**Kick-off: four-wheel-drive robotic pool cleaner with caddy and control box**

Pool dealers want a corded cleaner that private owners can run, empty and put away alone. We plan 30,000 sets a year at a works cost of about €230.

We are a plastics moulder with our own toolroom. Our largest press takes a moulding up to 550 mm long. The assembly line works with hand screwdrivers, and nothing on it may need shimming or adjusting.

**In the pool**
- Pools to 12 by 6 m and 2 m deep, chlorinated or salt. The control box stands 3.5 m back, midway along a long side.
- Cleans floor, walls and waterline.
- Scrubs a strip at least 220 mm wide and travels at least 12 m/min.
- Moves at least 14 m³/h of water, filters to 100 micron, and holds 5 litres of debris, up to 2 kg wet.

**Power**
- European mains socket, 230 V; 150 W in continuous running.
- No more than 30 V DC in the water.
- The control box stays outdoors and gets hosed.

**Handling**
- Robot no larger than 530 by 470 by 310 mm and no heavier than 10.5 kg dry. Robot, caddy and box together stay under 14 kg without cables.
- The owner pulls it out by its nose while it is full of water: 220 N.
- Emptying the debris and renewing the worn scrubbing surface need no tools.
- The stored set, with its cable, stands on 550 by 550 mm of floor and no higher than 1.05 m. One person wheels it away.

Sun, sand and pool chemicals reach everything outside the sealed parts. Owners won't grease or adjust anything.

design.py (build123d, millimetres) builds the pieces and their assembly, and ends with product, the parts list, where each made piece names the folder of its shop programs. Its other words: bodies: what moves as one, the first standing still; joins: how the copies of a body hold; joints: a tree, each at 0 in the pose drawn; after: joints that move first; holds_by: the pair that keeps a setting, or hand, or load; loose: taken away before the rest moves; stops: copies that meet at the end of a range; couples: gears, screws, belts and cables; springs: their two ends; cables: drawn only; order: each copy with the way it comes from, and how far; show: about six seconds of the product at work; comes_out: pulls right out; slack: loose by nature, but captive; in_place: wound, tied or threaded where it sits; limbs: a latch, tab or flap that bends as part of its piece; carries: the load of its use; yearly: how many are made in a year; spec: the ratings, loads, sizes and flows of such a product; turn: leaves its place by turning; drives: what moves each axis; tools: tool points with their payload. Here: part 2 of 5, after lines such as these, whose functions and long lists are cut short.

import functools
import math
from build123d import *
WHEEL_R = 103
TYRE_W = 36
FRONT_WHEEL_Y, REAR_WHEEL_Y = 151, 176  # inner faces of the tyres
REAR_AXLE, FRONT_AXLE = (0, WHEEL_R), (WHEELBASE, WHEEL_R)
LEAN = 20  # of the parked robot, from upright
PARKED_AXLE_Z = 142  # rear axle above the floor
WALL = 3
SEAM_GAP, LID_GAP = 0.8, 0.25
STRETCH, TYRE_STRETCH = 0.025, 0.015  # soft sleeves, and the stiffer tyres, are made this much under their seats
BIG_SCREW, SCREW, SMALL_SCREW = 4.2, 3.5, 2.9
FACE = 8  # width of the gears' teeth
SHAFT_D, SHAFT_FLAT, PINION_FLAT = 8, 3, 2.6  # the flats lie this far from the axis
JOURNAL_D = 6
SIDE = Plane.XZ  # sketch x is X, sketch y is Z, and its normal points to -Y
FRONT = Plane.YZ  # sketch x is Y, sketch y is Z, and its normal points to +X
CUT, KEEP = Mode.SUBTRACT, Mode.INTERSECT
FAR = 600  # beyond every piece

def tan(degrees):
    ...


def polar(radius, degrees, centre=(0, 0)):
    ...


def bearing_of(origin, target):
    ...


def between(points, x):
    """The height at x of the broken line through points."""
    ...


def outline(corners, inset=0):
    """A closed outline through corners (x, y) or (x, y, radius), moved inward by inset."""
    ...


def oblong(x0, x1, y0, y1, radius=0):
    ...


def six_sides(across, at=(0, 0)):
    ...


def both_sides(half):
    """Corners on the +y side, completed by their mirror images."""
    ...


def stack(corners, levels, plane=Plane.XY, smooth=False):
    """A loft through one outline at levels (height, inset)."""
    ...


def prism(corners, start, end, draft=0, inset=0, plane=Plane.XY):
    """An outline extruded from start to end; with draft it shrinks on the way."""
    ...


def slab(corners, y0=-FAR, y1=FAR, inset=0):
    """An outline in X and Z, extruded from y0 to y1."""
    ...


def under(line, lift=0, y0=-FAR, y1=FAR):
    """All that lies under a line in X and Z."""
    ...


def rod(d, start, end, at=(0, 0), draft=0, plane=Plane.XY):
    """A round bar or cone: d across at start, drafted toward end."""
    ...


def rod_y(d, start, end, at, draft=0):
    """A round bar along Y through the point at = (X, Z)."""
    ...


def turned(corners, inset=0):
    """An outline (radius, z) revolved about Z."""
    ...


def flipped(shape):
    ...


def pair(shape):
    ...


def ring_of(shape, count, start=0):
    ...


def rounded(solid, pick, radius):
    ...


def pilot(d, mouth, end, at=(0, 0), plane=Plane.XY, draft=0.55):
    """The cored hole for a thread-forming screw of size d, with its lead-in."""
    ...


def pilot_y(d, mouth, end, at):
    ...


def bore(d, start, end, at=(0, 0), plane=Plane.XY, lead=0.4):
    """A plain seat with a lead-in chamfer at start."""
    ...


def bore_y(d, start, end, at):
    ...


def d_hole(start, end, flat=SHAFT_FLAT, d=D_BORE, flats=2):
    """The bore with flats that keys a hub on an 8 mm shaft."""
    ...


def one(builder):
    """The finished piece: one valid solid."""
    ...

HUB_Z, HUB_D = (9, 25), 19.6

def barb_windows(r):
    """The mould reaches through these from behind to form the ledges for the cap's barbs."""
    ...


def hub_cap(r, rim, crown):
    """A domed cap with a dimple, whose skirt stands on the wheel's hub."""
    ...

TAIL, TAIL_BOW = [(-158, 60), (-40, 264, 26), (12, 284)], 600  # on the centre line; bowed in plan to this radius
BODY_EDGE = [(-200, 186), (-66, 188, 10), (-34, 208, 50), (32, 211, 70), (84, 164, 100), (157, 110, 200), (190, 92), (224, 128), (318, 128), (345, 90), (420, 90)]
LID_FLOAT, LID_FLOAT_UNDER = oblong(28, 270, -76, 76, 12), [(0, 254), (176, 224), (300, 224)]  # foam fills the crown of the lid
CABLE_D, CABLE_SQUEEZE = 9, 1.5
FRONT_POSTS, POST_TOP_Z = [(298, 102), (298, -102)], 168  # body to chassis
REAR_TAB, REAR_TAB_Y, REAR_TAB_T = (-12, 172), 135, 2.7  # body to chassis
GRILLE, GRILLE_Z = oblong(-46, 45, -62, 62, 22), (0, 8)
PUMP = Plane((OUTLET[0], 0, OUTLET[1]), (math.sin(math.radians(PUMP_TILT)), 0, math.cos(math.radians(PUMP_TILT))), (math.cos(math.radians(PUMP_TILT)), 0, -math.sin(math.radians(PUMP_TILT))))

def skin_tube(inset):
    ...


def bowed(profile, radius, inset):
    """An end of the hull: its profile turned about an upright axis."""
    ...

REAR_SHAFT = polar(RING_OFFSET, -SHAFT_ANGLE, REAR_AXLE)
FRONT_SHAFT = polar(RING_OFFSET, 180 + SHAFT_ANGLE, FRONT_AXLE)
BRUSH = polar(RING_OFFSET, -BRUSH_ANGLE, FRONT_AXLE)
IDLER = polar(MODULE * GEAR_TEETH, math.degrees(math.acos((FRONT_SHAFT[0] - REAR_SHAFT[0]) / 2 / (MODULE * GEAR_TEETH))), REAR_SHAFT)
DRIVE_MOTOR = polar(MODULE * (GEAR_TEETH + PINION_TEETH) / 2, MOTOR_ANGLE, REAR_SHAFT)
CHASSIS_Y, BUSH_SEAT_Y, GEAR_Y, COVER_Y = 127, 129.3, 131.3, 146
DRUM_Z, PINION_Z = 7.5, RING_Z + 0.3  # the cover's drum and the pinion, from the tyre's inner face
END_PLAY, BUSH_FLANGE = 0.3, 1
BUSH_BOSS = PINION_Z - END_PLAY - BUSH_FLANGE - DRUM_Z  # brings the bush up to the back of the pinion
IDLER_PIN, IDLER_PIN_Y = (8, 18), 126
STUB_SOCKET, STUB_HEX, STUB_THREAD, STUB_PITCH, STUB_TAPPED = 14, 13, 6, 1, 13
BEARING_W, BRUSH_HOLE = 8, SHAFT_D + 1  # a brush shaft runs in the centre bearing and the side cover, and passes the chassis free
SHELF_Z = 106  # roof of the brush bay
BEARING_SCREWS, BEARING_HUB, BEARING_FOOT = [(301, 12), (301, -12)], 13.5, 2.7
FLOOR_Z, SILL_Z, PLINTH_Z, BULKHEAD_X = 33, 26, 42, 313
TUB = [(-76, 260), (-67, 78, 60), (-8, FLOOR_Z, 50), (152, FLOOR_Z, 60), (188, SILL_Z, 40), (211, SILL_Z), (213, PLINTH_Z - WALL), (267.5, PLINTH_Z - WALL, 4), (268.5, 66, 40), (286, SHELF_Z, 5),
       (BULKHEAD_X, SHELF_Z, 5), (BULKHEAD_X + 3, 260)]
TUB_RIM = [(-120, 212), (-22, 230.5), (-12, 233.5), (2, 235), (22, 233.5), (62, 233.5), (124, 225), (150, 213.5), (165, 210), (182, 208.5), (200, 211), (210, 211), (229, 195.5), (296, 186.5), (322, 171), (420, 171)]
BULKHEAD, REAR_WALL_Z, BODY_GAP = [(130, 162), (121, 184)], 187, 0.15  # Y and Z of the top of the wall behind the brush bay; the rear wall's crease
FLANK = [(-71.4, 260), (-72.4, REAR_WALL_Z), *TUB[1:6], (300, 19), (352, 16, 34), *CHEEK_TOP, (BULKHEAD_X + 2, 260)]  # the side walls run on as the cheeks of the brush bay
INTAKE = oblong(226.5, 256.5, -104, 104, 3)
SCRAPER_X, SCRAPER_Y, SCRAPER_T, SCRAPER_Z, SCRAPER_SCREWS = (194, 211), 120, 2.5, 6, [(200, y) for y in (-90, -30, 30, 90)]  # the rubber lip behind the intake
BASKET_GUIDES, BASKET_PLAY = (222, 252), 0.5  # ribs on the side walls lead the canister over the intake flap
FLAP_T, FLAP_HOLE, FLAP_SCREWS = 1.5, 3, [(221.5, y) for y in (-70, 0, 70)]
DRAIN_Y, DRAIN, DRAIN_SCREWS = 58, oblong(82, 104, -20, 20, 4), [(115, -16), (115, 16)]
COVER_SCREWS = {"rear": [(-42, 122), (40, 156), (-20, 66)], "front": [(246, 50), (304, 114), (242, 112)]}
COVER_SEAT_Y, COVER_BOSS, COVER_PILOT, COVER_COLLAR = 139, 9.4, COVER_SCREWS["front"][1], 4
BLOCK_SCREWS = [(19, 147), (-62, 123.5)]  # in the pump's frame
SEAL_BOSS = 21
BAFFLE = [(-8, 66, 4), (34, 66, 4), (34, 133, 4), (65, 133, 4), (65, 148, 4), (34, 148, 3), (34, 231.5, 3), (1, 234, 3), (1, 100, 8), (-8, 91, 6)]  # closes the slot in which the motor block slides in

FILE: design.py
BAFFLE_T, CABLE_NOTCH = 0.8, (CABLE_D + 2, 212)  # width of the open notch in the right one, and the height of the cable in it
CABLE_PEGS, CABLE_PEG_D = [(100, 141), (175, 141), (260, 138)], 5  # the cable lies on these, above the gears
DRUM_R, DISC_R, FLARE = 88.5, 91, (124, 100, 28)  # the rear flare: radius at its root and at its top, and its height
COVER_PLATE = [(0, 40), (80, 36), (187, 26), (262, 22), (300, 19), (352, 16, 34), (354, 140), (120, 150), (84, 200), (30, 222), (-40, 220), (-72, 170), (0, 150)]
COVER_CREASE = [(104, 57), (158, 49), (172, 41), (176, 10), (100, 10)]  # the lower edge is set back along this line


def tub_y(z):
    """Half the width inside the tub."""
    return 123 + (z - 20) * tan(0.6)


def block_screws():
    return [(p.X, p.Z) for p in (PUMP.from_local_coords((n, 0, s)) for n, s in BLOCK_SCREWS)]


def block_slot(z):
    """Half the width of the slot in which the motor block slides in."""
    return SEAL_BOSS / 2 + 0.2 + (z - DRIVE_MOTOR[1] + SEAL_BOSS / 2) * tan(0.6)


def tub_room(play=0):
    return slab(TUB, inset=WALL + play) & prism([(-tub_y(0), 0), (tub_y(0), 0), (tub_y(300), 300), (-tub_y(300), 300)], -FAR, FAR, inset=play, plane=FRONT)


def brush_bay():
    """The room under the plinth and round the brush, open downward."""
    return slab([(TUB[5][0] - 1, 0), *TUB[5:], (420, 260), (420, 0)]) & prism([(-125, 0), (125, 0), (125 - 200 * tan(0.6), 200), (200 * tan(0.6) - 125, 200)], -FAR, FAR, plane=FRONT)


def tub_top(drop=0):
    return under(TUB_RIM, -drop) + prism([*BULKHEAD, *((-y, z) for y, z in BULKHEAD[::-1])], BULKHEAD_X - 2.5, 330, inset=drop, plane=FRONT)


def guide_way(grow=0):
    """The flow guide passes the rear wall here, and the grille stands on it."""
    r, (_, wide, _) = GUIDE_R + 2.55, GRILLE[2]
    return PUMP * (prism([(-r, -r, r - 0.1), (60, -r - 1.2), (60, r + 1.2), (-r, r, r - 0.1)], -20, 52, inset=-grow) + prism([(-12, -wide - BODY_GAP), (60, -wide - 1.1), (60, wide + 1.1), (-12, wide + BODY_GAP)], -20, GRILLE_Z[1] + BODY_GAP))


@functools.cache
def make_chassis():
    mx, low = DRIVE_MOTOR[0], DRIVE_MOTOR[1] - SEAL_BOSS / 2 - 0.1
    seats = [at for group in COVER_SCREWS.values() for at in group]
    with BuildPart() as room:
        add(tub_room())
        add([rod(15, SHELF_Z, POST_TOP_Z, at, 2.2) for at in FRONT_POSTS], mode=CUT)
        add([rod(8, SHELF_Z, SHELF_Z + 12, at, 1) for at in BEARING_SCREWS], mode=CUT)
        add([rod(6.6, FLOOR_Z, FLOOR_Z + 10, (x, side * DRAIN_Y + y), 1) for x, y in DRAIN_SCREWS for side in (1, -1)], mode=CUT)
        add([rod(6.6, SILL_Z, SILL_Z + 10, at, 1) for at in SCRAPER_SCREWS], mode=CUT)
        heel = BASKET[3][0] - BASKET_PLAY
        add(pair(slab([(heel - 6, FLOOR_Z + 1), (heel - 5, 58), (heel - 4, 58), (heel, PLINTH_Z), (heel + 8, PLINTH_Z), (heel + 8.5, FLOOR_Z + 1)]) & prism(oblong(100, 170, 106, 108.6), FLOOR_Z, 60, 0.6)), mode=CUT)  # the canister stands on these
        ramp = prism([(basket_y(z) + BASKET_PLAY, z) for z in (PLINTH_Z - 1, 80)] + [(CHASSIS_Y - 2, 114), (CHASSIS_Y - 2, PLINTH_Z - 1)], -FAR, FAR, plane=FRONT)
        add([s for x in BASKET_GUIDES for s in pair(ramp & prism(oblong(x - 1.4, x + 1.4, 100, CHASSIS_Y), PLINTH_Z - 1, 115, 0.6))], mode=CUT)
    with BuildPart() as tub:
        add(slab(FLANK, -CHASSIS_Y, CHASSIS_Y))
        add(tub_top(), mode=KEEP)
        add(bowed(TAIL, TAIL_BOW, WALL + BODY_GAP) + prism(oblong(-FAR, FAR, -FAR, FAR), 0, REAR_WALL_Z + 0.5), mode=KEEP)
        add([room.part, brush_bay()], mode=CUT)
        add([rod(9.5, SHELF_Z - 1, POST_TOP_Z - 14, at, 2) for at in FRONT_POSTS], mode=CUT)
        add([pilot(BIG_SCREW, POST_TOP_Z, POST_TOP_Z - 15, at) for at in FRONT_POSTS], mode=CUT)
        add([pilot(SCREW, SHELF_Z, SHELF_Z + 13, at) for at in BEARING_SCREWS], mode=CUT)
        add([rod(6.6, PLINTH_Z - 1, PLINTH_Z - 9, at, 1) for at in FLAP_SCREWS])
        add([pilot(SMALL_SCREW, PLINTH_Z, PLINTH_Z - 10, at) for at in FLAP_SCREWS], mode=CUT)
        add([pilot(SMALL_SCREW, FLOOR_Z, FLOOR_Z + 11, (x, side * DRAIN_Y + y)) for x, y in DRAIN_SCREWS for side in (1, -1)], mode=CUT)
        add([pilot(SMALL_SCREW, SILL_Z, SILL_Z + 11, at) for at in SCRAPER_SCREWS], mode=CUT)
        add([prism(INTAKE, PLINTH_Z - 5, PLINTH_Z + 1), *pair(Pos(0, DRAIN_Y) * prism(DRAIN, FLOOR_Z - 1, FLOOR_Z + 4))], mode=CUT)
        add(guide_way(), mode=CUT)
        with BuildPart(mode=Mode.PRIVATE) as bosses:
            add([rod_y(15, CHASSIS_Y - 1, BUSH_SEAT_Y, at, 2) for at in (REAR_SHAFT, FRONT_SHAFT)])
            add(rod_y(15, CHASSIS_Y - 1, GEAR_Y - END_PLAY, IDLER, 2))
            add([*(rod_y(COVER_BOSS, CHASSIS_Y - 1, COVER_SEAT_Y, at, 1) for at in seats), rod_y(9.4, CHASSIS_Y - 1, REAR_TAB_Y - 0.1, REAR_TAB, 1)])
        holes = [*(bore_y(JOURNAL_D + 2, BUSH_SEAT_Y, 122.5, at) for at in (REAR_SHAFT, FRONT_SHAFT)), bore_y(BRUSH_HOLE, CHASSIS_Y, 122.5, BRUSH), bore_y(IDLER_PIN[0] - 0.06, GEAR_Y - END_PLAY, IDLER_PIN_Y, IDLER),
                 *(pilot_y(BIG_SCREW, COVER_SEAT_Y, CHASSIS_Y - 0.5, at) for at in seats), pilot_y(BIG_SCREW, REAR_TAB_Y - 0.1, 123.5, REAR_TAB), *(rod_y(SCREW + 0.4, 122.5, 128, at) for at in block_screws()),
                 slab([(mx - block_slot(low), low, SEAL_BOSS / 2), (mx + block_slot(low), low, SEAL_BOSS / 2), (mx + block_slot(260), 260), (mx - block_slot(260), 260)], 122.5, 128)]
        add([s for solid in bosses.part.solids() for s in pair(solid)])
        add([rod_y(CABLE_PEG_D, 1 - CHASSIS_Y, -COVER_SEAT_Y + 1, at, 1) for at in CABLE_PEGS])
        add([s for hole in holes for s in pair(hole)], mode=CUT)
    return one(tub)


def pad_with_holes(corners, holes, thickness):
    """holes: (diameter, place)."""
    with BuildPart() as pad:
        add(prism(corners, 0, thickness))
        for d, at in holes:
            with Locations((*at, thickness)):
                Hole(d / 2)
    return one(pad)


def baffle_holes():
    return [(SHAFT_D + 1, DRIVE_MOTOR), *((SCREW + 0.4, at) for at in block_screws())]


def notched_baffle():
    (wide, z), x, top = CABLE_NOTCH, DRIVE_MOTOR[0], BAFFLE[6:8]
    rear, front, low = x - wide / 2, x + wide / 2, z - CABLE_D / 2 - 0.1
    return [*BAFFLE[:7], (front, between(top, front), 1), (front, low, CABLE_D / 2), (rear, low, CABLE_D / 2), (rear, between(top, rear), 1), *BAFFLE[7:]]


@functools.cache
def make_left_baffle():
    return pad_with_holes(BAFFLE, baffle_holes(), BAFFLE_T)


@functools.cache
def make_right_baffle():
    return pad_with_holes(notched_baffle(), baffle_holes(), BAFFLE_T)


INTAKE_FLAP, DRAIN_FLAP = oblong(217, 259.5, -107, 107, 3), oblong(77, 121, -26, 26, 5)


@functools.cache
def make_intake_flap():
    return pad_with_holes(INTAKE_FLAP, [(FLAP_HOLE, at) for at in FLAP_SCREWS], FLAP_T)


@functools.cache
def make_drain_flap():
    return pad_with_holes(DRAIN_FLAP, [(FLAP_HOLE, at) for at in DRAIN_SCREWS], FLAP_T)


@functools.cache
def make_scraper():
    (rear, front), seat = SCRAPER_X, SILL_Z - SCRAPER_T
    with BuildPart() as scraper:
        add(slab([(rear, SILL_Z), (rear + 0.5, seat), (front - SCRAPER_T - 0.3, seat, 1.5), (front - 2, SCRAPER_Z, 0.5), (front - 0.6, SCRAPER_Z, 0.5), (front, SILL_Z)]))
        add(prism(oblong(rear - 1, front + 1, -SCRAPER_Y, SCRAPER_Y), SILL_Z, 0, 1), mode=KEEP)
        add([rod(FLAP_HOLE, seat - 1, SILL_Z + 1, at) for at in SCRAPER_SCREWS], mode=CUT)
    return one(scraper)


def wheel_seats():
    """For each wheel: its axle, the face of the cover's drum, the shafts that pass it, and the screws."""
    return [(REAR_AXLE, REAR_WHEEL_Y + DRUM_Z, [REAR_SHAFT], COVER_SCREWS["rear"]), (FRONT_AXLE, FRONT_WHEEL_Y + DRUM_Z, [FRONT_SHAFT, BRUSH], COVER_SCREWS["front"])]


@functools.cache
def cover_form(inset):
    """The left side cover as a solid, before its upper edge is trimmed."""
    start, (root, top, high) = CHASSIS_Y + 0.2 - inset, FLARE
    slope = math.hypot(1, (root - top) / high)
    with BuildPart() as relief:
        add(slab(oblong(-140, 400, -40, 260), start - 1, COVER_Y - inset))
        add(slab(COVER_CREASE, COVER_Y - 1.6 - inset, 160, -inset * 0.4), mode=CUT)
        add(rod_y(2 * (root + 6 * (root - top) / high - inset * slope), COVER_Y - 6, COVER_Y + high - inset, REAR_AXLE, math.degrees(math.atan((root - top) / high))))
        add(rod_y(2 * (DISC_R + 5), COVER_Y - 6, FRONT_WHEEL_Y - 1.2 - inset, FRONT_AXLE))
        add([rod_y(2 * (DRUM_R - inset), face - 16, face - inset, axle, 1.5) for axle, face, _, _ in wheel_seats()])
    with BuildPart() as form:
        add(prism(COVER_PLATE, -start, -REAR_WHEEL_Y - 10, 1, inset, SIDE))
        add([rod_y(2 * (DISC_R + 0.6 - inset), start, REAR_WHEEL_Y + 10, axle, 0.8) for axle in (REAR_AXLE, FRONT_AXLE)])
        add(relief.part, mode=KEEP)
    return one(form)


def body_clearance(lift=0):
    """Where the upper body's skirt lies: the side cover ends at its edge, and the front drum stands outside it."""
    above = slab(oblong(-190, 410, 60, 300)) - under(BODY_EDGE, -SEAM_GAP - lift)
    drum = rod_y(2 * (DISC_R + 1.5), COVER_Y + 1.2 + lift, 200, FRONT_AXLE)
    return above - drum


def thrust_y(shaft_at):
    """The cover's boss ends at the shaft's gear, or at the brush's clip."""
    return GEAR_Y + END_PLAY + (0 if shaft_at == BRUSH else FACE)


def shaft_way(at, bush_y):
    """A funnel that leads the shaft's end up to its bush as the cover goes on."""
    r, mouth, lead = SHAFT_D / 2 + 0.15, thrust_y(at), 0.5 if at == BRUSH else 1.2
    wide = r + (bush_y - mouth) * tan(0.6)
    return SIDE * Pos(*at) * turned([(0, -bush_y), (r, -bush_y), (wide, -mouth - lead), (wide + lead, -mouth), (0, -mouth)])


def pilot_slot():
    """The idler's pin locates the cover, and this slot, over a boss of the chassis, clocks it."""
    r, mouth = COVER_BOSS / 2 - (COVER_SEAT_Y - CHASSIS_Y + 1) * tan(1) + 0.04, COVER_SEAT_Y - COVER_COLLAR
    slot = stack(oblong(-r - 0.4, r + 0.4, -r, r, r - 0.1), [(-COVER_SEAT_Y, 0), (-mouth - 0.8, -0.06), (-mouth, -0.7)])
    return SIDE * Pos(*COVER_PILOT) * Rot(0, 0, bearing_of(IDLER, COVER_PILOT)) * slot


@functools.cache
def make_left_cover():
    with BuildPart() as room:
        add(cover_form(WALL))
        for axle, face, shafts, screws in wheel_seats():  # all
            add(rod_y(STUB_HEX + 7.4, face, face - STUB_SOCKET - WALL, axle, 1), mode=CUT)
            add([rod_y(SHAFT_D + 8.4, face, thrust_y(at), at, 0.6) for at in shafts], mode=CUT)
            add([rod_y(9 + 2 * 2.4, COVER_SEAT_Y, face, at, -1) for at in screws], mode=CUT)
            for turn in (25, 145, 265):
                rib = prism(oblong(8, 46, -1.1, 1.1), -face, STUB_SOCKET - 3 - face, 0.6, plane=SIDE).rotate(Axis.Y, -turn)
                add(Pos(axle[0], 0, axle[1]) * rib, mode=CUT)
        add(rod_y(14, COVER_Y, GEAR_Y + FACE + END_PLAY, IDLER, 1), mode=CUT)
        add(rod_y(9 + 2 * 2.4, COVER_SEAT_Y, COVER_SEAT_Y - COVER_COLLAR, COVER_PILOT, 1), mode=CUT)
    with BuildPart() as cover:
        add(cover_form(0))
        add([room.part, body_clearance()], mode=CUT)
        for axle, face, shafts, screws in wheel_seats():
            add([stack(six_sides(STUB_HEX - 0.04, axle), [(-face - 0.5, -0.8), (0.3 - face, 0), (STUB_SOCKET - face, 0)], SIDE), rod_y(STUB_THREAD + 0.6, face, face - STUB_SOCKET - 4, axle)], mode=CUT)
            add([rod_y(SHAFT_D + 8.4, face - 1, face + BUSH_BOSS, at, 1) for at in shafts])
            add([bore_y(SHAFT_D + 2, face + BUSH_BOSS, face + BUSH_BOSS - 7, at) for at in shafts], mode=CUT)
            add([shaft_way(at, face + BUSH_BOSS - 6) for at in shafts], mode=CUT)
            add([rod_y(9, COVER_SEAT_Y + WALL, face + 1, at, -1) for at in screws], mode=CUT)
            add([rod_y(BIG_SCREW + 0.4, COVER_SEAT_Y - 1, face, at) for at in screws], mode=CUT)
        add(pilot_slot(), mode=CUT)
        add(bore_y(IDLER_PIN[0] + 0.1, GEAR_Y + FACE + END_PLAY, IDLER_PIN_Y + IDLER_PIN[1] + 0.1, IDLER), mode=CUT)
    return one(cover)


@functools.cache
def make_right_cover():
    with BuildPart() as cover:
        add(flipped(make_left_cover()))
    return one(cover)


# ---------------------------------------------------------------- sealed motor block and pump, in the pump's frame
BLOCK = oblong(-79, 37.5, -114, 114, 11)
SHOULDER_Z, BLOCK_RIM_Z, BLOCK_END_Z = 117, 166, 181
PUMP_MOTOR_D, PUMP_MOTOR_Z, PUMP_PCD, PUMP_WALL = 63, (86, 174), 40, 3.5
GEARMOTOR_D, GEARBOX_L, CAN_L, GEARMOTOR_PCD, GEARMOTOR_Y, MOTOR_SEAT_Y = 36, 33, 55, 28, 110, 114.5
GEARMOTOR_AT = PUMP.to_local_coords(Vector(DRIVE_MOTOR[0], 0, DRIVE_MOTOR[1]))
SEAL_D, SEAL_W, SEAL_LAND, SEALS = 16, 5, 5.5, 2  # shaft seal 8 x 16 x 5; each shaft has two with grease between them, on a shoulder this far from the motor's face
MOTOR_SPIGOT = 14
CORD, CORD_GROOVE = 3, (2.4, 3.8)  # O-ring, and the width and depth of its rebate
CORD_LEAD = (1.1, 25)  # depth and angle of the chamfer that leads the ring into the rebate
COVER_BOLTS = [(x, y) for x in (BLOCK[0][0] - 4.2, BLOCK[1][0] + 4.2) for y in (-96, -32, 32, 96)]
BLOCK_SOCKET_AT = (-14, 82)
MOTOR_BOARD, MOTOR_BOARD_AT, MOTOR_BOARD_Z, BOARD_T = (64, 70), (0, -72), 128, 1.6
BOARD_CORNER, BOARD_HOLE = 2, 3.2
MOTOR_BOARD_HOLES = [(x, y) for x in (-27.5, 27.5) for y in (-30.5, 30.5)]
GUIDE_R, GUIDE_Z, GUIDE_PLATE_Z, GUIDE_FOOT_Z = 40, (7, 62), 54, 104
GUIDE_LEGS, GRILLE_SCREWS = [(-8, 52), (-8, -52), (-52, 0)], [(17, 46), (17, -46)]
PROPELLER_Z, PROPELLER_R, PROPELLER_HUB, PROPELLER_BLADES, PROPELLER_PITCH, BLADE_ARC, BLADE_T = (43, 60), 38.8, 24, 4, 30, 72, 1.8
FLOAT, FLOAT_H, FLOAT_PEGS = oblong(-76, -38, 20, 96, 6), 40, [(-57, 36), (-57, 80)]
LOUVRES, VANE_Z = 7, 34


def block_form(inset):
    """Housing as a solid: a box, and a turret for the pump motor."""
    box = prism(BLOCK, BLOCK_RIM_Z + inset, SHOULDER_Z + inset, 0.7, inset - inset * tan(0.7))
    turret = rod(PUMP_MOTOR_D + 8.2 - 2 * inset, SHOULDER_Z + 4, PUMP_MOTOR_Z[0] - PUMP_WALL * (1 - inset / WALL), draft=0.7)
    return box + turret


def on_side(shape):
    """Something drawn along z, put along +y and -y through the gear motors' axis."""
    return pair(Pos(GEARMOTOR_AT.X, 0, GEARMOTOR_AT.Z) * Rot(-90, 0, 0) * shape)


def bolt_circle(d):
    return [polar(d / 2, 45 + 90 * k) for k in range(4)]


@functools.cache
def make_motor_housing():
    front, (groove_w, groove_deep) = PUMP_MOTOR_Z[0], CORD_GROOVE
    snout = front - SEAL_LAND - SEALS * SEAL_W - 0.5
    board = [(MOTOR_BOARD_AT[0] + x, MOTOR_BOARD_AT[1] + y) for x, y in MOTOR_BOARD_HOLES]
    with BuildPart() as room:
        add(block_form(WALL))
        for x, _ in bolt_circle(GEARMOTOR_PCD)[:2]:  # the gear motors seat on two ribs
            add(pair(prism(oblong(GEARMOTOR_AT.X + x - 2.8, GEARMOTOR_AT.X + x + 2.8, GEARMOTOR_Y, 120), SHOULDER_Z, GEARMOTOR_AT.Z + 13)), mode=CUT)
        add([rod(6.6, SHOULDER_Z, MOTOR_BOARD_Z, at, 1) for at in board], mode=CUT)
    with BuildPart() as housing:
        add(block_form(0))
        add(prism(BLOCK, BLOCK_RIM_Z, BLOCK_RIM_Z - 8, 1, -2.4))
        add([rod(8.2, BLOCK_RIM_Z, BLOCK_RIM_Z - 14, at, 1) for at in COVER_BOLTS])
        add([prism(oblong(x, x - math.copysign(6, x), y - 3, y + 3), BLOCK_RIM_Z, BLOCK_RIM_Z - 14, 1) for x, y in COVER_BOLTS])
        add(rod(SEAL_BOSS, front, snout, draft=0.6))
        add([rod(8, SHOULDER_Z + 1, GUIDE_FOOT_Z, at, 1) for at in GUIDE_LEGS])
        add([s for at in FLOAT_PEGS for s in pair(rod(4.4, SHOULDER_Z + 1, SHOULDER_Z - 18, at, 0.6))])
        add(on_side(rod(GEARMOTOR_D + 1, GEARMOTOR_Y + 1.5, MOTOR_SEAT_Y, draft=1)))
        add(on_side(rod(SEAL_BOSS, MOTOR_SEAT_Y - 1, CHASSIS_Y - 1, draft=0.6)))
        add([s for (n, along), (_, z) in zip(BLOCK_SCREWS, block_screws()) for s in pair(rod_y(8.2, GEARMOTOR_Y + 2, tub_y(z - 3), (n, along), 1))])
        add([room.part, prism(BLOCK, BLOCK_RIM_Z + 1, BLOCK_RIM_Z - groove_deep, 0, WALL + 0.1 - groove_w)], mode=CUT)
        add(prism(BLOCK, BLOCK_RIM_Z - CORD_LEAD[0], BLOCK_RIM_Z + 1, -CORD_LEAD[1], WALL + 0.1 - groove_w), mode=CUT)
        add([pilot(SCREW, BLOCK_RIM_Z, BLOCK_RIM_Z - 15, at) for at in COVER_BOLTS], mode=CUT)
        add([pilot(SCREW, GUIDE_FOOT_Z, SHOULDER_Z, at) for at in GUIDE_LEGS], mode=CUT)
        add([pilot(SMALL_SCREW, MOTOR_BOARD_Z, SHOULDER_Z + 2, at) for at in board], mode=CUT)
        add([s for (n, along), (_, z) in zip(BLOCK_SCREWS, block_screws()) for s in pair(pilot_y(SCREW, tub_y(z - 3), 113, (n, along)))], mode=CUT)
        add([bore(SEAL_D, snout, front - SEAL_LAND), rod(MOTOR_SPIGOT, front - SEAL_LAND, front + 1), *(rod(4.3, front - 5, front + 1, at) for at in bolt_circle(PUMP_PCD))], mode=CUT)
        add(on_side(bore(SEAL_D, CHASSIS_Y - 1, GEARMOTOR_Y + SEAL_LAND) + rod(MOTOR_SPIGOT, CHASSIS_Y - 2, GEARMOTOR_Y - 1)), mode=CUT)
        add([s for at in bolt_circle(GEARMOTOR_PCD) for s in on_side(rod(3.3, GEARMOTOR_Y - 1, MOTOR_SEAT_Y + 1, at))], mode=CUT)
        add(rod(16.2, SHOULDER_Z - 1, SHOULDER_Z + 4, BLOCK_SOCKET_AT), mode=CUT)  # for the socket's M16 thread
    return one(housing)


@functools.cache
def make_motor_cover():
    spigot, flange = BLOCK_RIM_Z - CORD_GROOVE[1] - 1.6, BLOCK_RIM_Z + WALL
    with BuildPart() as cover:
        add(stack(BLOCK, [(spigot, WALL + 0.9), (spigot + 1.2, WALL + 0.2), (BLOCK_RIM_Z + 1, WALL + 0.1), (BLOCK_END_Z - 1.5, WALL + 0.5), (BLOCK_END_Z, WALL + 2)]))
        add(prism(BLOCK, BLOCK_RIM_Z, flange, 0, -2.4))
        add([rod(8.2, BLOCK_RIM_Z, flange, at) for at in COVER_BOLTS])
        add(prism(BLOCK, spigot - 1, BLOCK_END_Z - WALL, 1.5, WALL + 2.6), mode=CUT)
        add([prism(oblong(BLOCK[0][0] + 5, BLOCK[1][0] - 5, y - 1, y + 1), BLOCK_END_Z - 1, BLOCK_END_Z - 9, 1) for y in (-76, -42, 42, 76)])
        add([rod(SCREW + 0.4, BLOCK_RIM_Z - 1, flange + 1, at) for at in COVER_BOLTS], mode=CUT)
    return one(cover)


@functools.cache
def make_o_ring():  # drawn round, as it is before it is squeezed
    path = Pos(0, 0, BLOCK_RIM_Z - CORD_GROOVE[1] / 2) * outline(BLOCK, WALL + 0.1 - CORD_GROOVE[0] / 2)
    with BuildPart() as ring:
        with BuildSketch(Plane(path @ 0, z_dir=path % 0)):
            Circle(CORD / 2)
        sweep(path=path)
    return one(ring)


def board(size, holes, plugs=()):
    with BuildPart() as laminate:
        with BuildSketch():
            RectangleRounded(*size, BOARD_CORNER)
            with Locations(*holes):
                Circle(BOARD_HOLE / 2, mode=CUT)
            for x, y, ways, series in plugs:
                with Locations(*((x + pin, y) for pin in plug_pins(ways, series))):
                    Circle(PLUG_HOLE[series] / 2, mode=CUT)
        extrude(amount=BOARD_T)
    return one(laminate)


@functools.cache
def make_motor_board():
    return board(MOTOR_BOARD, MOTOR_BOARD_HOLES, MOTOR_BOARD_PLUGS.values())


@functools.cache
def make_flow_guide():
    (mouth, intake), plate = GUIDE_Z, GUIDE_PLATE_Z
    narrow = GUIDE_R - (plate - mouth) * tan(0.6)
    with BuildPart() as guide:
        add(turned([(narrow, mouth), (narrow + 2.5, mouth), (GUIDE_R + 2.5, plate), (GUIDE_R + 2.5, plate + 3), (GUIDE_R + 2.4, intake, 0.8), (GUIDE_R + 1.2, intake), (GUIDE_R + 0.1, intake - 3), (GUIDE_R, plate)]))
        for at in GUIDE_LEGS:
            turn = math.degrees(math.atan2(at[1], at[0]))
            add(prism([(GUIDE_R + 1, -9), (math.hypot(*at), -6), (math.hypot(*at), 6), (GUIDE_R + 1, 9)], plate, plate + WALL).rotate(Axis.Z, turn))
            add(rod(14, plate, GUIDE_FOOT_Z, at, 1))
            add([rod(9.2, plate - 1, GUIDE_FOOT_Z - WALL, at, 1), rod(SCREW + 0.4, plate, GUIDE_FOOT_Z + 1, at)], mode=CUT)
        for at in GRILLE_SCREWS:
            turn = math.degrees(math.atan2(at[1], at[0]))
            add([rod(9.6, plate + WALL, mouth, at, 1), prism(oblong(GUIDE_R + 0.6, math.hypot(*at), -1.6, 1.6), plate + WALL, mouth, 0.6).rotate(Axis.Z, turn)])
            add([rod(5.4, plate + WALL + 1, mouth + 13, at, 1), pilot(SCREW, mouth, mouth + 14, at)], mode=CUT)
    return one(guide)


def screwed(section, start, end):
    """A section (radius, z) swept from one angle to another along the propeller's left-handed helix."""
    rise = PROPELLER_PITCH / 360
    path = Edge.make_helix(PROPELLER_PITCH, rise * (end - start), PROPELLER_R)
    return flipped(Pos(0, 0, rise * start) * Rot(0, 0, start) * Solid.sweep(SIDE * Face(outline(section)), path, is_frenet=True))


BLADE_Z, BLADE_GAP, BLADE_EDGE = PROPELLER_Z[0] + 5, 360 / PROPELLER_BLADES - BLADE_ARC, 0.8  # both edges are bevelled down to this


@functools.cache
def make_propeller():
    (nose, back), r = PROPELLER_Z, PROPELLER_HUB / 2
    # under each blade the hub is drafted toward the nose, above it toward the back
    root = screwed(oblong(r - 1, r + 2, BLADE_Z - 14, BLADE_Z + BLADE_T / 2), -BLADE_GAP / 2 + 1, BLADE_ARC + BLADE_GAP / 2 - 1) & turned([(r - 2, BLADE_Z - 3), (r + 0.1, BLADE_Z - 1), (r + 0.26, back), (r - 2, back)])
    bevels = rod(3 * PROPELLER_R, BLADE_Z + BLADE_T - BLADE_EDGE, BLADE_Z + PROPELLER_PITCH * BLADE_ARC / 360 + BLADE_EDGE)
    with BuildPart() as propeller:
        add(turned([(0, nose), (r - 2, nose, 3), (r, BLADE_Z - 1), (r - 0.2, back), (0, back)]))
        add(ring_of(root, PROPELLER_BLADES))
        add(ring_of(screwed(oblong(r - 2, PROPELLER_R, BLADE_Z, BLADE_Z + BLADE_T), 0, BLADE_ARC) & bevels, PROPELLER_BLADES))
        add(turned([(6.7, back + 1), (r - 2.4, back + 1), (r - 3.2, nose + 3.4), (7, nose + 3.4)]), mode=CUT)
        add([rod(SHAFT_D + 1, nose + WALL + 7, back + 1, draft=-1), d_hole(nose + WALL + 7, nose + WALL, d=SHAFT_D + 0.04, flats=1), rod(4.4, nose - 1, nose + 4)], mode=CUT)
    return one(propeller)


@functools.cache
def make_float():
    with BuildPart() as block:
        add(prism(FLOAT, SHOULDER_Z, SHOULDER_Z - FLOAT_H, 2))
        fillet(block.faces().sort_by(Axis.Z)[0].edges(), 3)
        add([rod(3.6, SHOULDER_Z + 1, SHOULDER_Z - 19, at, 0.6) for at in FLOAT_PEGS], mode=CUT)
    return one(block)


@functools.cache
def make_grille():
    (face, skirt), pitch = GRILLE_Z, 2 * GUIDE_R / (LOUVRES + 1)
    with BuildPart() as grille:
        add(stack(GRILLE, [(skirt, 0), (face + 2, 0.4), (face, 2.4)]))
        add(prism(GRILLE, skirt + 1, face + 2.5, 2, 2.4), mode=CUT)
        add([rod(2 * GUIDE_R + 4.6, face + 1, GUIDE_Z[0], draft=1), *(rod(9, face + 1, GUIDE_Z[0], at, 1) for at in GRILLE_SCREWS)])
        add(prism(oblong(0, GRILLE[1][0] - 1.4, -11, 11), face + 1.5, GUIDE_Z[0], 1))
        add(pair(prism(oblong(-2.1, 0.1, GUIDE_R + 2.7, GRILLE[2][1] - 1.4), face + 1.5, skirt, 1) + prism(oblong(-2, 0, GUIDE_R, GUIDE_R + 4), face + 1.5, GUIDE_Z[0], 1)))  # webs carry the chassis's rear wall on
        add(rod(2 * GUIDE_R - 1, face - 1, skirt, draft=-1), mode=CUT)
        for k in range(LOUVRES):
            x = (k - (LOUVRES - 1) / 2) * pitch
            reach = math.sqrt((GUIDE_R + 1.2) ** 2 - x * x)
            add(prism(oblong(x - 1, x + 1, -reach, reach), face, GUIDE_Z[0] - 1, 1))
        add(prism(oblong(-GUIDE_R - 1, GUIDE_R + 1, -1, 1), face, GUIDE_Z[0] - 1, 1))
        vane = prism(oblong(1.2 - GUIDE_R, GUIDE_R - 1.2, -1.1, 1.1), face, VANE_Z, 0.6)
        add([vane, vane.rotate(Axis.Z, 90)])  # they take the swirl out of the jet, and come off with the grille, so that the propeller can be drawn out through the guide
        add([s for at in GRILLE_SCREWS for s in (rod(7, face - 1, GUIDE_Z[0] - 2.5, at), rod(SCREW + 0.4, face, skirt, at))], mode=CUT)
    return one(grille)


# ---------------------------------------------------------------- filter canister; as drawn it holds about 4.4 of the 5 litres, and must grow 15 mm taller
CATCH_Z, CATCH = 165, 2.4  # the top of the front wall is stepped out, and the hasp hooks under the step
BASKET = [(27, 260), (27.6, 210), (121, 151), (131, PLINTH_Z), (263, PLINTH_Z), (264.7, CATCH_Z), (264.7 + CATCH, CATCH_Z), (268.3, 260)]
BASKET_WALL, BASKET_Y, BASKET_DRAFT = 2.2, 113, 1
RISER_X, RISER_TOP_Z = 213, 160  # the wall between basket and riser duct
BASKET_RIM = [(0, 236.6), (300, 185.6)]
WINDOW, WINDOW_GAP, MESH_LAP, MESH_T = (98, 96), 12, 2.5, 0.5
SIDE_WINDOW, SIDE_BAR_X = [(44, 211, 1), (127, 158, 8), (138, 51, 4), (205, 51, 4), (205, 184, 4)], 160
FLOOR_WINDOW = oblong(140, 205, -103, 103, 3)
# The top is drawn on the basket's rim: x runs down it from the rear wall
TOP = Plane((27.3, 0, between(BASKET_RIM, 27.3))).rotated((0, -bearing_of(*BASKET_RIM), 0))
TOP_L, TOP_LIP, TOP_SKIRT, TOP_RIM_T, TOP_PLAY = 244, 3, 6, 1.7, 0.25  # the basket's side walls stand between lip and skirt
TOP_WINDOWS, TOP_WINDOW_Y, SPINE = (65, 179), 62, (10, 8)  # the ribs under the spine: their Y and depth

TOP_HINGE, TOP_HINGE_Y, TOP_PIN, KNUCKLE_R, TOP_OPEN = (-4.8, 1.1), 16, (3, 14), 4, 100
KNUCKLE_W, EAR_W = 6, 3.6  # each knuckle of the top stands between two ears of the basket
HASP_Y, BARB_Y, HASP_T, HASP_SWING = 22, 11, 2.4, 6  # a finger pulls the hasp off the step; its barb stands between two straps
BAIL_X, BAIL_RISE, BAIL_SLOPE, BAIL_W, BAIL_H, BAIL_SCREWS = (14, 230), 26, 45, 22, 12, [(28, 0), (216, 0)]  # the carrying handle: its ends, the room for the fingers, and its section


def basket_y(z):
    return BASKET_Y + (z - PLINTH_Z) * tan(BASKET_DRAFT)


def basket_sides(inset):
    return prism([(inset - basket_y(0), 0), (basket_y(0) - inset, 0), (basket_y(300) - inset, 300), (inset - basket_y(300), 300)], -FAR, FAR, plane=FRONT)


def wall_plane(a, b):
    """On the outside of a wall from a to b in X and Z, at its middle; x runs along it."""
    along = Vector(b[0] - a[0], 0, b[1] - a[1]).normalized()
    return Plane(((a[0] + b[0]) / 2, 0, (a[1] + b[1]) / 2), along, (along.Z, 0, -along.X))


def rear_windows():
    return [wall_plane(a, b).location * Pos(0, side * (WINDOW[1] + WINDOW_GAP) / 2) for a, b in (BASKET[1:3], BASKET[2:4]) for side in (1, -1)]


def top_windows():
    return [Pos(x, side * TOP_WINDOW_Y, BASKET_WALL) for x in TOP_WINDOWS for side in (1, -1)]


def on_top(x, z):
    """A point of the robot's frame in the frame of the canister's top."""
    return tuple(TOP.to_local_coords(Vector(x, 0, z)))[::2]


def off_top(x, z):
    return tuple(TOP.from_local_coords((x, 0, z)))[::2]


def window(grow=0):
    return oblong(-WINDOW[0] / 2 - grow, WINDOW[0] / 2 + grow, -WINDOW[1] / 2 - grow, WINDOW[1] / 2 + grow, 3)


@functools.cache
def make_basket():
    (hx, hz), r, inlet = off_top(*TOP_HINGE), KNUCKLE_R, BASKET_Y - BASKET_WALL - 0.4
    rim = TOP.origin.Z - 0.3
    ear = [(BASKET[1][0] + 1, hz - 21), (BASKET[1][0] + 1, rim), (hx + r + 0.1, rim), (hx + r, hz + r, r - 0.1), (hx - r, hz + r, r - 0.1), (hx - r - 0.1, hz - r, r)]
    with BuildPart() as basket:
        add(slab(BASKET) & basket_sides(0))
        add(under(BASKET_RIM), mode=KEEP)
        add(slab(BASKET, inset=BASKET_WALL) & basket_sides(BASKET_WALL) - slab([(RISER_X - 2, 40), (RISER_X + 2, 40), (RISER_X + 0.7, RISER_TOP_Z), (RISER_X - 0.7, RISER_TOP_Z)]), mode=CUT)
        add([prism(oblong(RISER_X + 2.4, 260.6, -inlet, inlet), PLINTH_Z - 1, PLINTH_Z + 3), prism(FLOOR_WINDOW, PLINTH_Z - 1, PLINTH_Z + 3) - prism(oblong(120, 230, -3, 3), 30, 50)], mode=CUT)
        add([place * prism(window(), -BASKET_WALL - 0.5, 1) for place in rear_windows()], mode=CUT)
        add(pair(slab(SIDE_WINDOW, 110, 120) - slab(oblong(SIDE_BAR_X - 2.5, SIDE_BAR_X + 2.5, 0, 260))), mode=CUT)
        for y in (TOP_HINGE_Y + side * (KNUCKLE_W / 2 + 0.3 + EAR_W / 2) for side in (1, -1)):
            add(pair(slab(ear) & stack(oblong(0, 40, y - EAR_W / 2, y + EAR_W / 2), [(hz - 24, 0.25), (hz, 0), (hz + 8, 0.1)])))
        add(rod_y(TOP_PIN[0], -30, 30, (hx, hz)), mode=CUT)
    return one(basket)


def hasp_outlines():
    """In the top's frame: the hasp from its root down the inside, round the pull tab and up the outside; and its barb."""
    inner, wall = BASKET[-2][0] + 0.7, BASKET[-3][0] + 0.2
    outer, rim, (tip, catch) = inner + HASP_T, between(BASKET_RIM, inner), on_top(wall, CATCH_Z - 0.25)
    tab = [on_top(x, CATCH_Z - drop) for x, drop in ((inner, 7), (inner + 2.6, 16), (outer + 2.4, 15.4), (outer, 7))]
    hasp = [(TOP_L - 4, BASKET_WALL), (TOP_L - 4, 0), on_top(inner, rim), *tab, (on_top(outer, rim + 2)[0], BASKET_WALL, 2)]
    return hasp, [(tip, catch), on_top(wall, CATCH_Z - 1.5), tab[0], (tab[0][0], catch)]


def hasp_window():
    """Between the hasp's two straps; the mould reaches down through it to form the barb's catch."""
    catch = hasp_outlines()[1][0][1]
    return prism(oblong(TOP_L, TOP_L + 20, -BARB_Y, BARB_Y), catch, BASKET_WALL + 1, -0.6)


def top_plan(out):
    """The top's outline; its sides lie this far outside the basket's."""
    return both_sides([(x, basket_y(off_top(x, 0)[1]) + out) for x in (0, TOP_L)])


@functools.cache
def make_basket_top():
    (hx, hz), r, (spine_y, spine_deep), skirt = TOP_HINGE, KNUCKLE_R, SPINE, TOP_PLAY + TOP_RIM_T
    wall = lambda drop: Vector(*on_top(between([c[::-1] for c in BASKET[:2]], drop), drop)) - Vector(hx, hz)
    heel = [tuple(Vector(hx, hz) + wall(off_top(hx, hz)[1] - drop).rotate(Axis.Z, -TOP_OPEN))[:2] for drop in (6.5, 3.5)]  # it lands on the rear wall and stops the open top
    knuckle = [(7.5, 0), (7.5, BASKET_WALL + 0.5), (hx + 2, hz + r, 6), (hx - r - 0.4, hz + r, r - 0.3), *heel, (hx + r - 0.1, hz - r - 0.6, r - 0.4), (hx + r, 0)]
    hasp, barb = hasp_outlines()
    lip = [(x + way * (BASKET_WALL + 0.9), y) for (x, y), way in zip(top_plan(-BASKET_WALL - TOP_PLAY), (1, -1, -1, 1))]
    with BuildPart() as top:
        add(prism(top_plan(skirt), 0, BASKET_WALL))
        add(prism(lip, 0, -TOP_LIP, 6) - prism(lip, 0, -TOP_LIP, 0, TOP_RIM_T))
        add(pair(stack([*top_plan(skirt)[:2], *top_plan(TOP_PLAY)[1::-1]], [(0, 0), (-TOP_SKIRT, 0.2)]) & slab([(2, 1), (10, -TOP_SKIRT), (TOP_L, -TOP_SKIRT), (TOP_L, 1)])))
        add(pair(prism(oblong(6, TOP_L - 6, spine_y - 0.9, spine_y + 0.9), 0, -spine_deep, 1) & slab([(4, 0), (16, -spine_deep), (TOP_L - 16, -spine_deep), (TOP_L - 4, 0)])))
        add([rod(2 * BIG_SCREW, 0, -10, at, 1) for at in BAIL_SCREWS])
        add([pilot(BIG_SCREW, BASKET_WALL, -8.8, at) for at in BAIL_SCREWS], mode=CUT)
        add([place * prism(window(), -BASKET_WALL - 0.5, 1) for place in top_windows()], mode=CUT)
        add(pair(slab(knuckle) & stack(oblong(-30, 30, TOP_HINGE_Y - KNUCKLE_W / 2, TOP_HINGE_Y + KNUCKLE_W / 2), [(hz - 9, 0.1), (hz, 0), (hz + 9, 0.1)])))
        add(rod_y(TOP_PIN[0] + 0.25, -30, 30, TOP_HINGE), mode=CUT)
        add([slab(hasp) & prism(oblong(TOP_L - 20, TOP_L + 30, -HASP_Y, HASP_Y), -50, BASKET_WALL, 0.6), slab(barb, 0.5 - BARB_Y, BARB_Y - 0.5)])
        add(hasp_window(), mode=CUT)
    return one(top)


def bail_path():
    """The underside of the canister's handle."""
    (rear, front), foot, run = BAIL_X, 25, BAIL_RISE / tan(BAIL_SLOPE)
    low, high = BASKET_WALL, BASKET_WALL + BAIL_RISE
    return [(rear, low), (rear + foot, low, BAIL_H + 2), (rear + foot + run, high, 10), (front - foot - run, high, 10), (front - foot, low, BAIL_H + 2), (front, low)]


def bail_sweep(corners, inset=0):
    """A section in y and z, carried along the handle."""
    path = outline([*bail_path(), (BAIL_X[1], -50), (BAIL_X[0], -50)])
    path = SIDE * Wire([edge for edge in path.edges() if min(v.Y for v in edge.vertices()) > 0])
    return Solid.sweep(FRONT.offset(BAIL_X[0]) * Face(outline(corners, inset)), path)


def bail_form(inset, rise=0):
    """The handle as a solid bar, round below."""
    half, top = BAIL_W / 2, BASKET_WALL + BAIL_H + rise + inset
    return bail_sweep([(0.8 - half, BASKET_WALL, 6), (half - 0.8, BASKET_WALL, 6), (half, top), (-half, top)], inset)


@functools.cache
def make_basket_handle():
    with BuildPart() as handle:
        add(bail_form(0))
        add(bail_form(BASKET_WALL + 0.2, 1), mode=CUT)
        add([rod(BIG_SCREW + 0.4, 0, BAIL_H, at) for at in BAIL_SCREWS], mode=CUT)
    return one(handle)


def bail_groove(grow=0):
    """The room for the canister's handle in the lid's float."""
    return prism(oblong(-FAR, FAR, -BAIL_W / 2 - 3 - grow, BAIL_W / 2 + 3 + grow), 190, 290, 2) & TOP * slab([(BAIL_X[0] - 24, 0), (BAIL_X[0] + 36, BASKET_WALL + BAIL_RISE + BAIL_H + 0.5 + grow), (BAIL_X[1] - 36, BASKET_WALL + BAIL_RISE + BAIL_H + 0.5 + grow), (BAIL_X[1] + 24, 0)])


@functools.cache
def make_lid_float():
    """Trims the robot's weight in water; its groove keeps the canister down."""
    with BuildPart() as block:
        add(prism(LID_FLOAT, 200, 290, 1))
        add(skin_tube(WALL), mode=KEEP)
        add([under(LID_FLOAT_UNDER), bail_groove()], mode=CUT)
    return one(block)


def grown(corners, by):
    """The corners of a larger outline."""
    tips = [edge @ 0 for edge in outline([c[:2] for c in corners], -by).edges()]
    return [(*tuple(min(tips, key=lambda tip: math.dist(tuple(tip)[:2], c[:2])))[:2], c[2] + by) for c in corners]


def mesh(corners):
    with BuildPart() as panel:
        add(prism(grown(corners, MESH_LAP), 0, MESH_T))
    return one(panel)


@functools.cache
def make_window_mesh():
    return mesh(window())


@functools.cache
def make_side_mesh():
    return mesh(SIDE_WINDOW)


@functools.cache
def make_floor_mesh():
    return mesh(FLOOR_WINDOW)


# ---------------------------------------------------------------- caddy, in the product's frame
TUBE_D, TUBE_WALL, TUBE_BEND_R = 25, 1.5, 90
KNEE, TUBE_LEAN, TUBE_SLOPE = (-248, 504), 11, 41  # where the two legs meet; the lower from upright, the upper from level
ANKLE_Z, FOOT_Z, ARM_LENGTH = 160, 84, 262  # the foot stands upright in the cradle
ANKLE = (KNEE[0] + (KNEE[1] - ANKLE_Z) * tan(TUBE_LEAN), ANKLE_Z)
FOOT_BOLT_Z, FOOT_PAD_Y, CROSS_PIN, CROSS_PIN_AT = 126, 17.5, (5, 40), 246
FOOT_BOLT_HOLE, REST_PILOT = 6.5, 3.3
REST_SCREWS = (-124, -139)  # along the lower leg, from the knee
LEG = Plane((KNEE[0], 0, KNEE[1]), (math.cos(math.radians(TUBE_LEAN)), 0, math.sin(math.radians(TUBE_LEAN))), (-math.sin(math.radians(TUBE_LEAN)), 0, math.cos(math.radians(TUBE_LEAN))))  # z up the lower leg
ARM = Plane((KNEE[0], 0, KNEE[1]), (math.cos(math.radians(TUBE_SLOPE)), 0, math.sin(math.radians(TUBE_SLOPE))), (-math.sin(math.radians(TUBE_SLOPE)), 0, math.cos(math.radians(TUBE_SLOPE))))  # x up the upper leg
UP, AHEAD = Vector(math.cos(math.radians(LEAN)), 0, math.sin(math.radians(LEAN))), Vector(-math.sin(math.radians(LEAN)), 0, math.cos(math.radians(LEAN)))
ROBOT = Plane(Vector(0, 0, PARKED_AXLE_Z) - UP * WHEEL_R, AHEAD, UP)
TAKE_OFF = 43  # the robot is lifted out of the cradle at this slope


@functools.cache
def make_tube():
    top = polar(ARM_LENGTH, TUBE_SLOPE, KNEE)
    with BuildPart() as tube:
        with BuildLine(SIDE) as path:
            FilletPolyline((ANKLE[0], FOOT_Z), ANKLE, KNEE, top, radius=TUBE_BEND_R)
        with BuildSketch(Plane((ANKLE[0], 0, FOOT_Z))):
            Circle(TUBE_D / 2)
            Circle(TUBE_D / 2 - TUBE_WALL, mode=CUT)
        sweep(path=path.line)
        add([rod_y(FOOT_BOLT_HOLE, -20, 20, (ANKLE[0], FOOT_BOLT_Z)), rod_y(CROSS_PIN[0], -20, 20, polar(CROSS_PIN_AT, TUBE_SLOPE, KNEE))], mode=CUT)
        add([LEG * rod(REST_PILOT, 0, 20, (0, z), plane=FRONT) for z in REST_SCREWS], mode=CUT)
    return one(tube)


SADDLE_Z, SADDLE_W, SADDLE_T, SADDLE_BACK = (-147, -47), 32, 3.2, -4
SADDLE_TOP = [(-20, -73), (19, SADDLE_Z[1])]
HORN = [(19, SADDLE_Z[1]), (54, -28, 10), (65, -33, 8), (71, -45, 4)]
FIN_T = 4.4
WING = [(1, -146.3), (16, -146), (27, -127, 4), (20.5, -108, 20), (20.5, -78, 45), (43, -47, 3), (42, -36, 3), (19, SADDLE_Z[1]), (1, SADDLE_Z[1])]


def brush_on_leg():
    spot = LEG.to_local_coords(ROBOT.from_local_coords((BRUSH[0], 0, BRUSH[1])))
    return spot.X, spot.Z


@functools.cache
def make_rest():
    """A saddle on the tube, in the leg's frame; its fin reaches between the brush halves to their bearing."""
    (low, high), r, (bx, bz) = SADDLE_Z, TUBE_D / 2, brush_on_leg()
    touch = bx - BEARING_HUB / 2
    with BuildPart() as rest:
        add(prism([(SADDLE_BACK, -SADDLE_W / 2 - 0.3), (r + SADDLE_T, -SADDLE_W / 2, 13), (r + SADDLE_T, SADDLE_W / 2, 13), (SADDLE_BACK, SADDLE_W / 2 + 0.3)], low - 1, high + 1))
        add(slab([(-10, low - 0.3), (20, low + 0.3), (20, high), (-10, high)]), mode=KEEP)
        add(slab([(14, -116), (touch - 8, -110, 5), (touch, bz - 7, 2), (touch, bz + 12), (touch + 3, -58, 20), *HORN[::-1], (14, high)]) & prism([(10, -FIN_T / 2), (80, 0.62 - FIN_T / 2), (80, FIN_T / 2 - 0.62), (10, FIN_T / 2)], -200, 0))
        add(pair(slab(WING) & prism([(0, r + 0.1), (50, r + 0.7), (50, SADDLE_W / 2 - 0.5), (0, SADDLE_W / 2 + 0.1)], -200, 0)))
        add([rod(TUBE_D, low - 1, high + 1), prism([(0, -r), (0, r), (-20, r + 0.3), (-20, -r - 0.3)], low - 1, high + 1)], mode=CUT)
        add(slab([*SADDLE_TOP, (SADDLE_TOP[1][0], 0), (SADDLE_TOP[0][0], 0)]), mode=CUT)
        add([rod(BIG_SCREW + 0.4, 0, 17, (0, z), plane=FRONT) for z in REST_SCREWS], mode=CUT)
    return one(rest)


CADDY_WHEEL_R, CADDY_RIM_R, CADDY_WHEEL_Y, CADDY_AXLE, CADDY_AXLE_D = 96, 75, 154, (-213, 96), 10
CHEEK = [(-87.5, -30), (-86, 83, 26), (-10, 91, 150), (70, 72, 150), (121, 34, 14), (122, -30)]
CHEEK_Y = (214.5, 233)
TRAY, TRAY_TOP = [(-84, 224, 15), (112, 224, 30), (155, 105, 250)], [(-140, 85), (60, 58, 100), (200, 58)]
PAN, PAN_Z = oblong(-66, 108, -188, 188, 16), 42
TAIL_POST, TAIL_POST_TOP = oblong(114, 140, 68, 106, 8), [(100, 85), (136, 119, 5), (160, 116)]
BOW, BOW_Z = [(-52, 140, 18), (-156, 58, 40), (-212, 48, 16)], 119
BOW_POCKET, BOW_POCKET_Z = [(-104, 78, 6), (-142, 38, 14)], 84
BEAM, BEAM_Z = oblong(-231, -195, -151, 151, 4), 113
BEAM_RIBS = (66, 84, 102, 120, 138)
SOCKET_D, SOCKET_TOP_Z = 33, 151
CRADLE_EDGE = [(-260, 80), (-190, 80, 4), (-183, 3, 8), (-130, 3), (-60, 10), (80, 15, 120), (200, 32)]
CHEEK_EDGE = [(-90, 56), (-78, 9, 36), (108, 16, 40), (128, 44)]
CRADLE_RIBS = (-140, -50, 50, 140)  # the caddy stands on these
CRADLE_DRAIN_D, CRADLE_DRAINS = 8, both_sides([(ANKLE[0], 0), (-123, 0), (0, REAR_WHEEL_Y + 1)])  # in the tube's socket, the bow's pocket and the wheel wells, into which the pan runs


def wheel_well(inset):
    corner, lip = -WHEEL_R * tan(35), WHEEL_R * tan(TAKE_OFF / 2)
    floor = PARKED_AXLE_Z - WHEEL_R
    return slab([polar(120, 110, (corner, floor)), (corner, floor, WHEEL_R), (0, floor), (lip, floor, WHEEL_R), polar(150, TAKE_OFF, (lip, floor))], inset=-inset) & prism(oblong(-200, 300, REAR_WHEEL_Y - 4, CHEEK_Y[0] + 1.5), 20, 200, -1, -inset)


@functools.cache
def cradle_form(inset):
    low = -20
    topped = lambda plan, top, draft, radius: rounded((prism(plan, low, 200, draft, inset) & under(top, -inset)).solid(), lambda e: min(v.Z for v in e.vertices()) > low + 1, radius - inset * 0.8)
    cheek = (slab(CHEEK, inset=inset) & prism(oblong(-200, 200, *CHEEK_Y), low, 120, 1, inset - 0.6)).solid()
    cheek = rounded(cheek, lambda e: min(v.Y for v in e.vertices()) > 223 and max(v.Z for v in e.vertices()) > 0, 7 - inset)
    with BuildPart() as form:
        add(topped(both_sides(TRAY), TRAY_TOP, 2, 9))
        add(stack(both_sides(BOW), [(low, inset), (BOW_Z - 2 - inset, inset + 11), (BOW_Z - inset, inset + 13)]))
        add(prism(PAN, PAN_Z - inset, 140, -8, -inset), mode=CUT)
        add(pair(wheel_well(inset)), mode=CUT)
        add(pair(cheek))
        add(pair(prism(TAIL_POST, 30, 200, 1.5, inset) & under(TAIL_POST_TOP, -inset * 1.3)))
        add(prism(both_sides(BOW_POCKET), BOW_POCKET_Z - inset, 140, -2, 3 - inset), mode=CUT)
        add(stack(BEAM, [(60, inset), (BEAM_Z - 4 - inset, inset + 0.8), (BEAM_Z - inset, inset + 3.6)]))
    return one(form)


def cradle_trim(lift=0):
    """What is cut away under the cradle."""
    inner = CHEEK_Y[0] - 12
    corners = prism([(-120, 146), (-20, 146), (-20, inner), (150, inner), (150, 260), (-120, 260)], -30, 42) - slab([*CHEEK_EDGE, (128, 100), (-90, 100)], inset=lift)
    return [under(CRADLE_EDGE, lift), *pair(corners)]


@functools.cache
def make_cradle():
    foot, axle_z = (ANKLE[0], 0), CADDY_AXLE[1]
    with BuildPart() as room:
        add(cradle_form(WALL))
        add(rod(TUBE_D + 6.4, BOW_Z, FOOT_Z - WALL, foot, 0.6), mode=CUT)
        ribs = [oblong(foot[0] - 1.4, foot[0] + 1.4, -60, 60), *(oblong(foot[0], BOW_POCKET[1][0] + 3, y - 1.4, y + 1.4) for y in (-10, 10))]
        add([prism(corners, BOW_Z, FOOT_Z + 2, 0.6) for corners in ribs], mode=CUT)  # they brace the tube's socket
    with BuildPart() as cradle:
        add(cradle_form(0))
        add([room.part, *cradle_trim()], mode=CUT)
        add([prism(oblong(-10, 92, y - 1.5, y + 1.5), PAN_Z - 1, 0, 0.6) for y in CRADLE_RIBS])
        add(rod(SOCKET_D + 0.6, BOW_Z - 1, SOCKET_TOP_Z, foot, 1))
        add(slab([(foot[0] + 14, BOW_Z - 1), (foot[0] + 36, BOW_Z - 1), (foot[0] + 35, BOW_Z + 12, 6), (foot[0] + 14, SOCKET_TOP_Z - 2)]) & prism(oblong(-200, -100, -1.7, 1.7), BOW_Z - 1, 160, 0.6))
        add([s for y in BEAM_RIBS for s in pair(prism(oblong(BEAM[0][0] + 4, BEAM[1][0] - 4, y - 1.2, y + 1.2), BEAM_Z - 1, BEAM_Z + 4, 2))])
        add(rod(TUBE_D + 0.1, FOOT_Z, SOCKET_TOP_Z + 1, foot, -0.5), mode=CUT)
        add(pair(rod_y(18, BEAM[2][1] - 2, CADDY_WHEEL_Y - END_PLAY, CADDY_AXLE, 2)))
        add(pair(rod_y(CADDY_AXLE_D + 0.15, BEAM[2][1] - 5, CADDY_WHEEL_Y, CADDY_AXLE)), mode=CUT)
        add(pair(slab([(foot[0] - 6.7, BOW_Z - 1), (foot[0] + 6.7, BOW_Z - 1), (foot[0] + 6.5, FOOT_BOLT_Z + 6.5, 6.4), (foot[0] - 6.5, FOOT_BOLT_Z + 6.5, 6.4)], 14, FOOT_PAD_Y) - rod(TUBE_D + 3, 100, 160, foot)))
        add(rod_y(FOOT_BOLT_HOLE, -20, 20, (foot[0], FOOT_BOLT_Z)), mode=CUT)
        add([rod(CRADLE_DRAIN_D, 0, FOOT_Z + 1, at) for at in CRADLE_DRAINS], mode=CUT)
    return one(cradle)


CADDY_WINDOW = [(24, 0, 66), (46, -47, 7), (77, 0, 53), (46, 47, 7)]
CADDY_CAP_D, CADDY_CAP_Z, CADDY_HUB_Z, CADDY_BLOCKS, CADDY_RIBS = 35, 35, HUB_Z[1], 32, 24


def caddy_wheel_form(inset):
    r, back = CADDY_RIM_R, 3 - inset
    with BuildPart() as form:
        add(turned([(0, back), (r - inset, back), (r - 0.3 - inset, 33.5 - inset, 0.6), (66 + inset, 33.5 - inset, 0.6), (64.5 + inset, 25 - inset), (30, 34 - inset, 120), (0, 34 - inset)]))
        add(ring_of(prism(CADDY_WINDOW, 0, 40, -1.5, 1 - inset), 3, 60), mode=CUT)
        add(rod(CADDY_CAP_D + 2 * inset + 2 * (40 - CADDY_CAP_Z) * tan(1), 40, CADDY_HUB_Z - inset, draft=1), mode=CUT)
    return one(form)


@functools.cache
def make_caddy_wheel():
    wall, seat = 2.5, CADDY_AXLE_D / 2 + 0.1
    with BuildPart() as wheel:
        add(caddy_wheel_form(0))
        add(caddy_wheel_form(wall) - ring_of(prism(oblong(60, CADDY_RIM_R, -0.6, 0.6), 4.5, 34, -0.6), CADDY_RIBS, 180 / CADDY_RIBS), mode=CUT)  # ribs stand inside the rim
        add(rod(CADDY_AXLE_D + 7, CADDY_HUB_Z - 1, 0, draft=1))
        add(turned([(CADDY_CAP_D / 2 + 1, 32), (CADDY_CAP_D / 2 + 2.5, 32), (CADDY_CAP_D / 2 + 2, 35.5, 1), (CADDY_CAP_D / 2 + 0.4, 35.5), (CADDY_CAP_D / 2, 34)]))
        add(ring_of(slab([(26, 32.6), (58, 25.4), (55, 29, 6), (34, 34.6, 10)], -1.5, 1.5), 3))  # a rib on each spoke
        add(turned([(0, -1), (seat + 0.5, -1), (seat + 0.5, 0), (seat + 0.12, 0.5), (seat, CADDY_HUB_Z / 2), (seat + 0.13, CADDY_HUB_Z + 1), (0, CADDY_HUB_Z + 1)]), mode=CUT)  # drafted from both ends
        add(barb_windows(CADDY_CAP_D / 2), mode=CUT)
    return one(wheel)


@functools.cache
def make_caddy_tyre():
    r, middle, seat = CADDY_WHEEL_R, TYRE_W / 2, CADDY_RIM_R * (1 - STRETCH)
    notch = [(-1, -3), (middle - 4, -2, 1.5), (middle - 4, 2, 1.5), (-1, 3)]
    cutter = prism(notch, r - 3.5, r + 2, -8, plane=Plane((0, 0, 0), (0, 0, 1), (1, 0, 0)))
    with BuildPart() as tyre:
        add(turned([(seat, 3), (seat - 0.3, 33.5), (CADDY_RIM_R + 1.5, TYRE_W, 2), (r - 2.5, TYRE_W, 9), (r + 0.3, middle, 26), (r - 2.5, 0, 9), (CADDY_RIM_R + 1.5, 0, 2)]))
        add(ring_of(cutter, CADDY_BLOCKS), mode=CUT)
        add(ring_of(cutter.mirror(Plane.XY.offset(middle)), CADDY_BLOCKS, 180 / CADDY_BLOCKS), mode=CUT)
    return one(tyre)


@functools.cache
def make_caddy_cap():
    return hub_cap(CADDY_CAP_D / 2 - 0.23, CADDY_CAP_Z + 0.3, 37.5)


CADDY_AXLE_HALF, CADDY_AXLE_LEAD = CADDY_WHEEL_Y + CADDY_HUB_Z + 5, 0.5


@functools.cache
def make_caddy_axle():
    with BuildPart() as axle:
        with BuildSketch():
            Circle(CADDY_AXLE_D / 2)
        extrude(amount=CADDY_AXLE_HALF, both=True)
        chamfer(axle.edges().filter_by(GeomType.CIRCLE), CADDY_AXLE_LEAD)
    return one(axle)


# The caddy's handle: two shells that meet at a seam and close round the tube
BOX_LIFT, BOX_ALONG, BOX_DEPTH = 89, 250, 57  # the control box's middle from the upper leg and along it; its lower shell's depth
on_arm = lambda along, above: tuple(ARM.from_local_coords((along, 0, above)))[::2]
HANDLE_Y, HANDLE_FOOT_Z, HANDLE_END_X = 80, 616, -143  # the lower end lies square to the pull of the mould
HANDLE_SEAM = [(on_arm(163, 21.5)[0], 500), on_arm(163, 21.5), (*on_arm(340, 21.5), 40), (4, 812, 200), (-4, 871, 24), (-57, 897, 8), (-58, 1000)]
HANDLE_BACK = [on_arm(60, -17), (*on_arm(342, -17), 75), (33, 812, 300), (20, 885, 56), (-130, 972)]
HANDLE_FACE = [on_arm(60, BOX_LIFT - BOX_DEPTH), (*on_arm(338, BOX_LIFT - BOX_DEPTH), 40), (-5, 812, 240), (-14, 867, 24), (-82, 901, 17.5), (-63, 936, 17.5), (40, 876)]
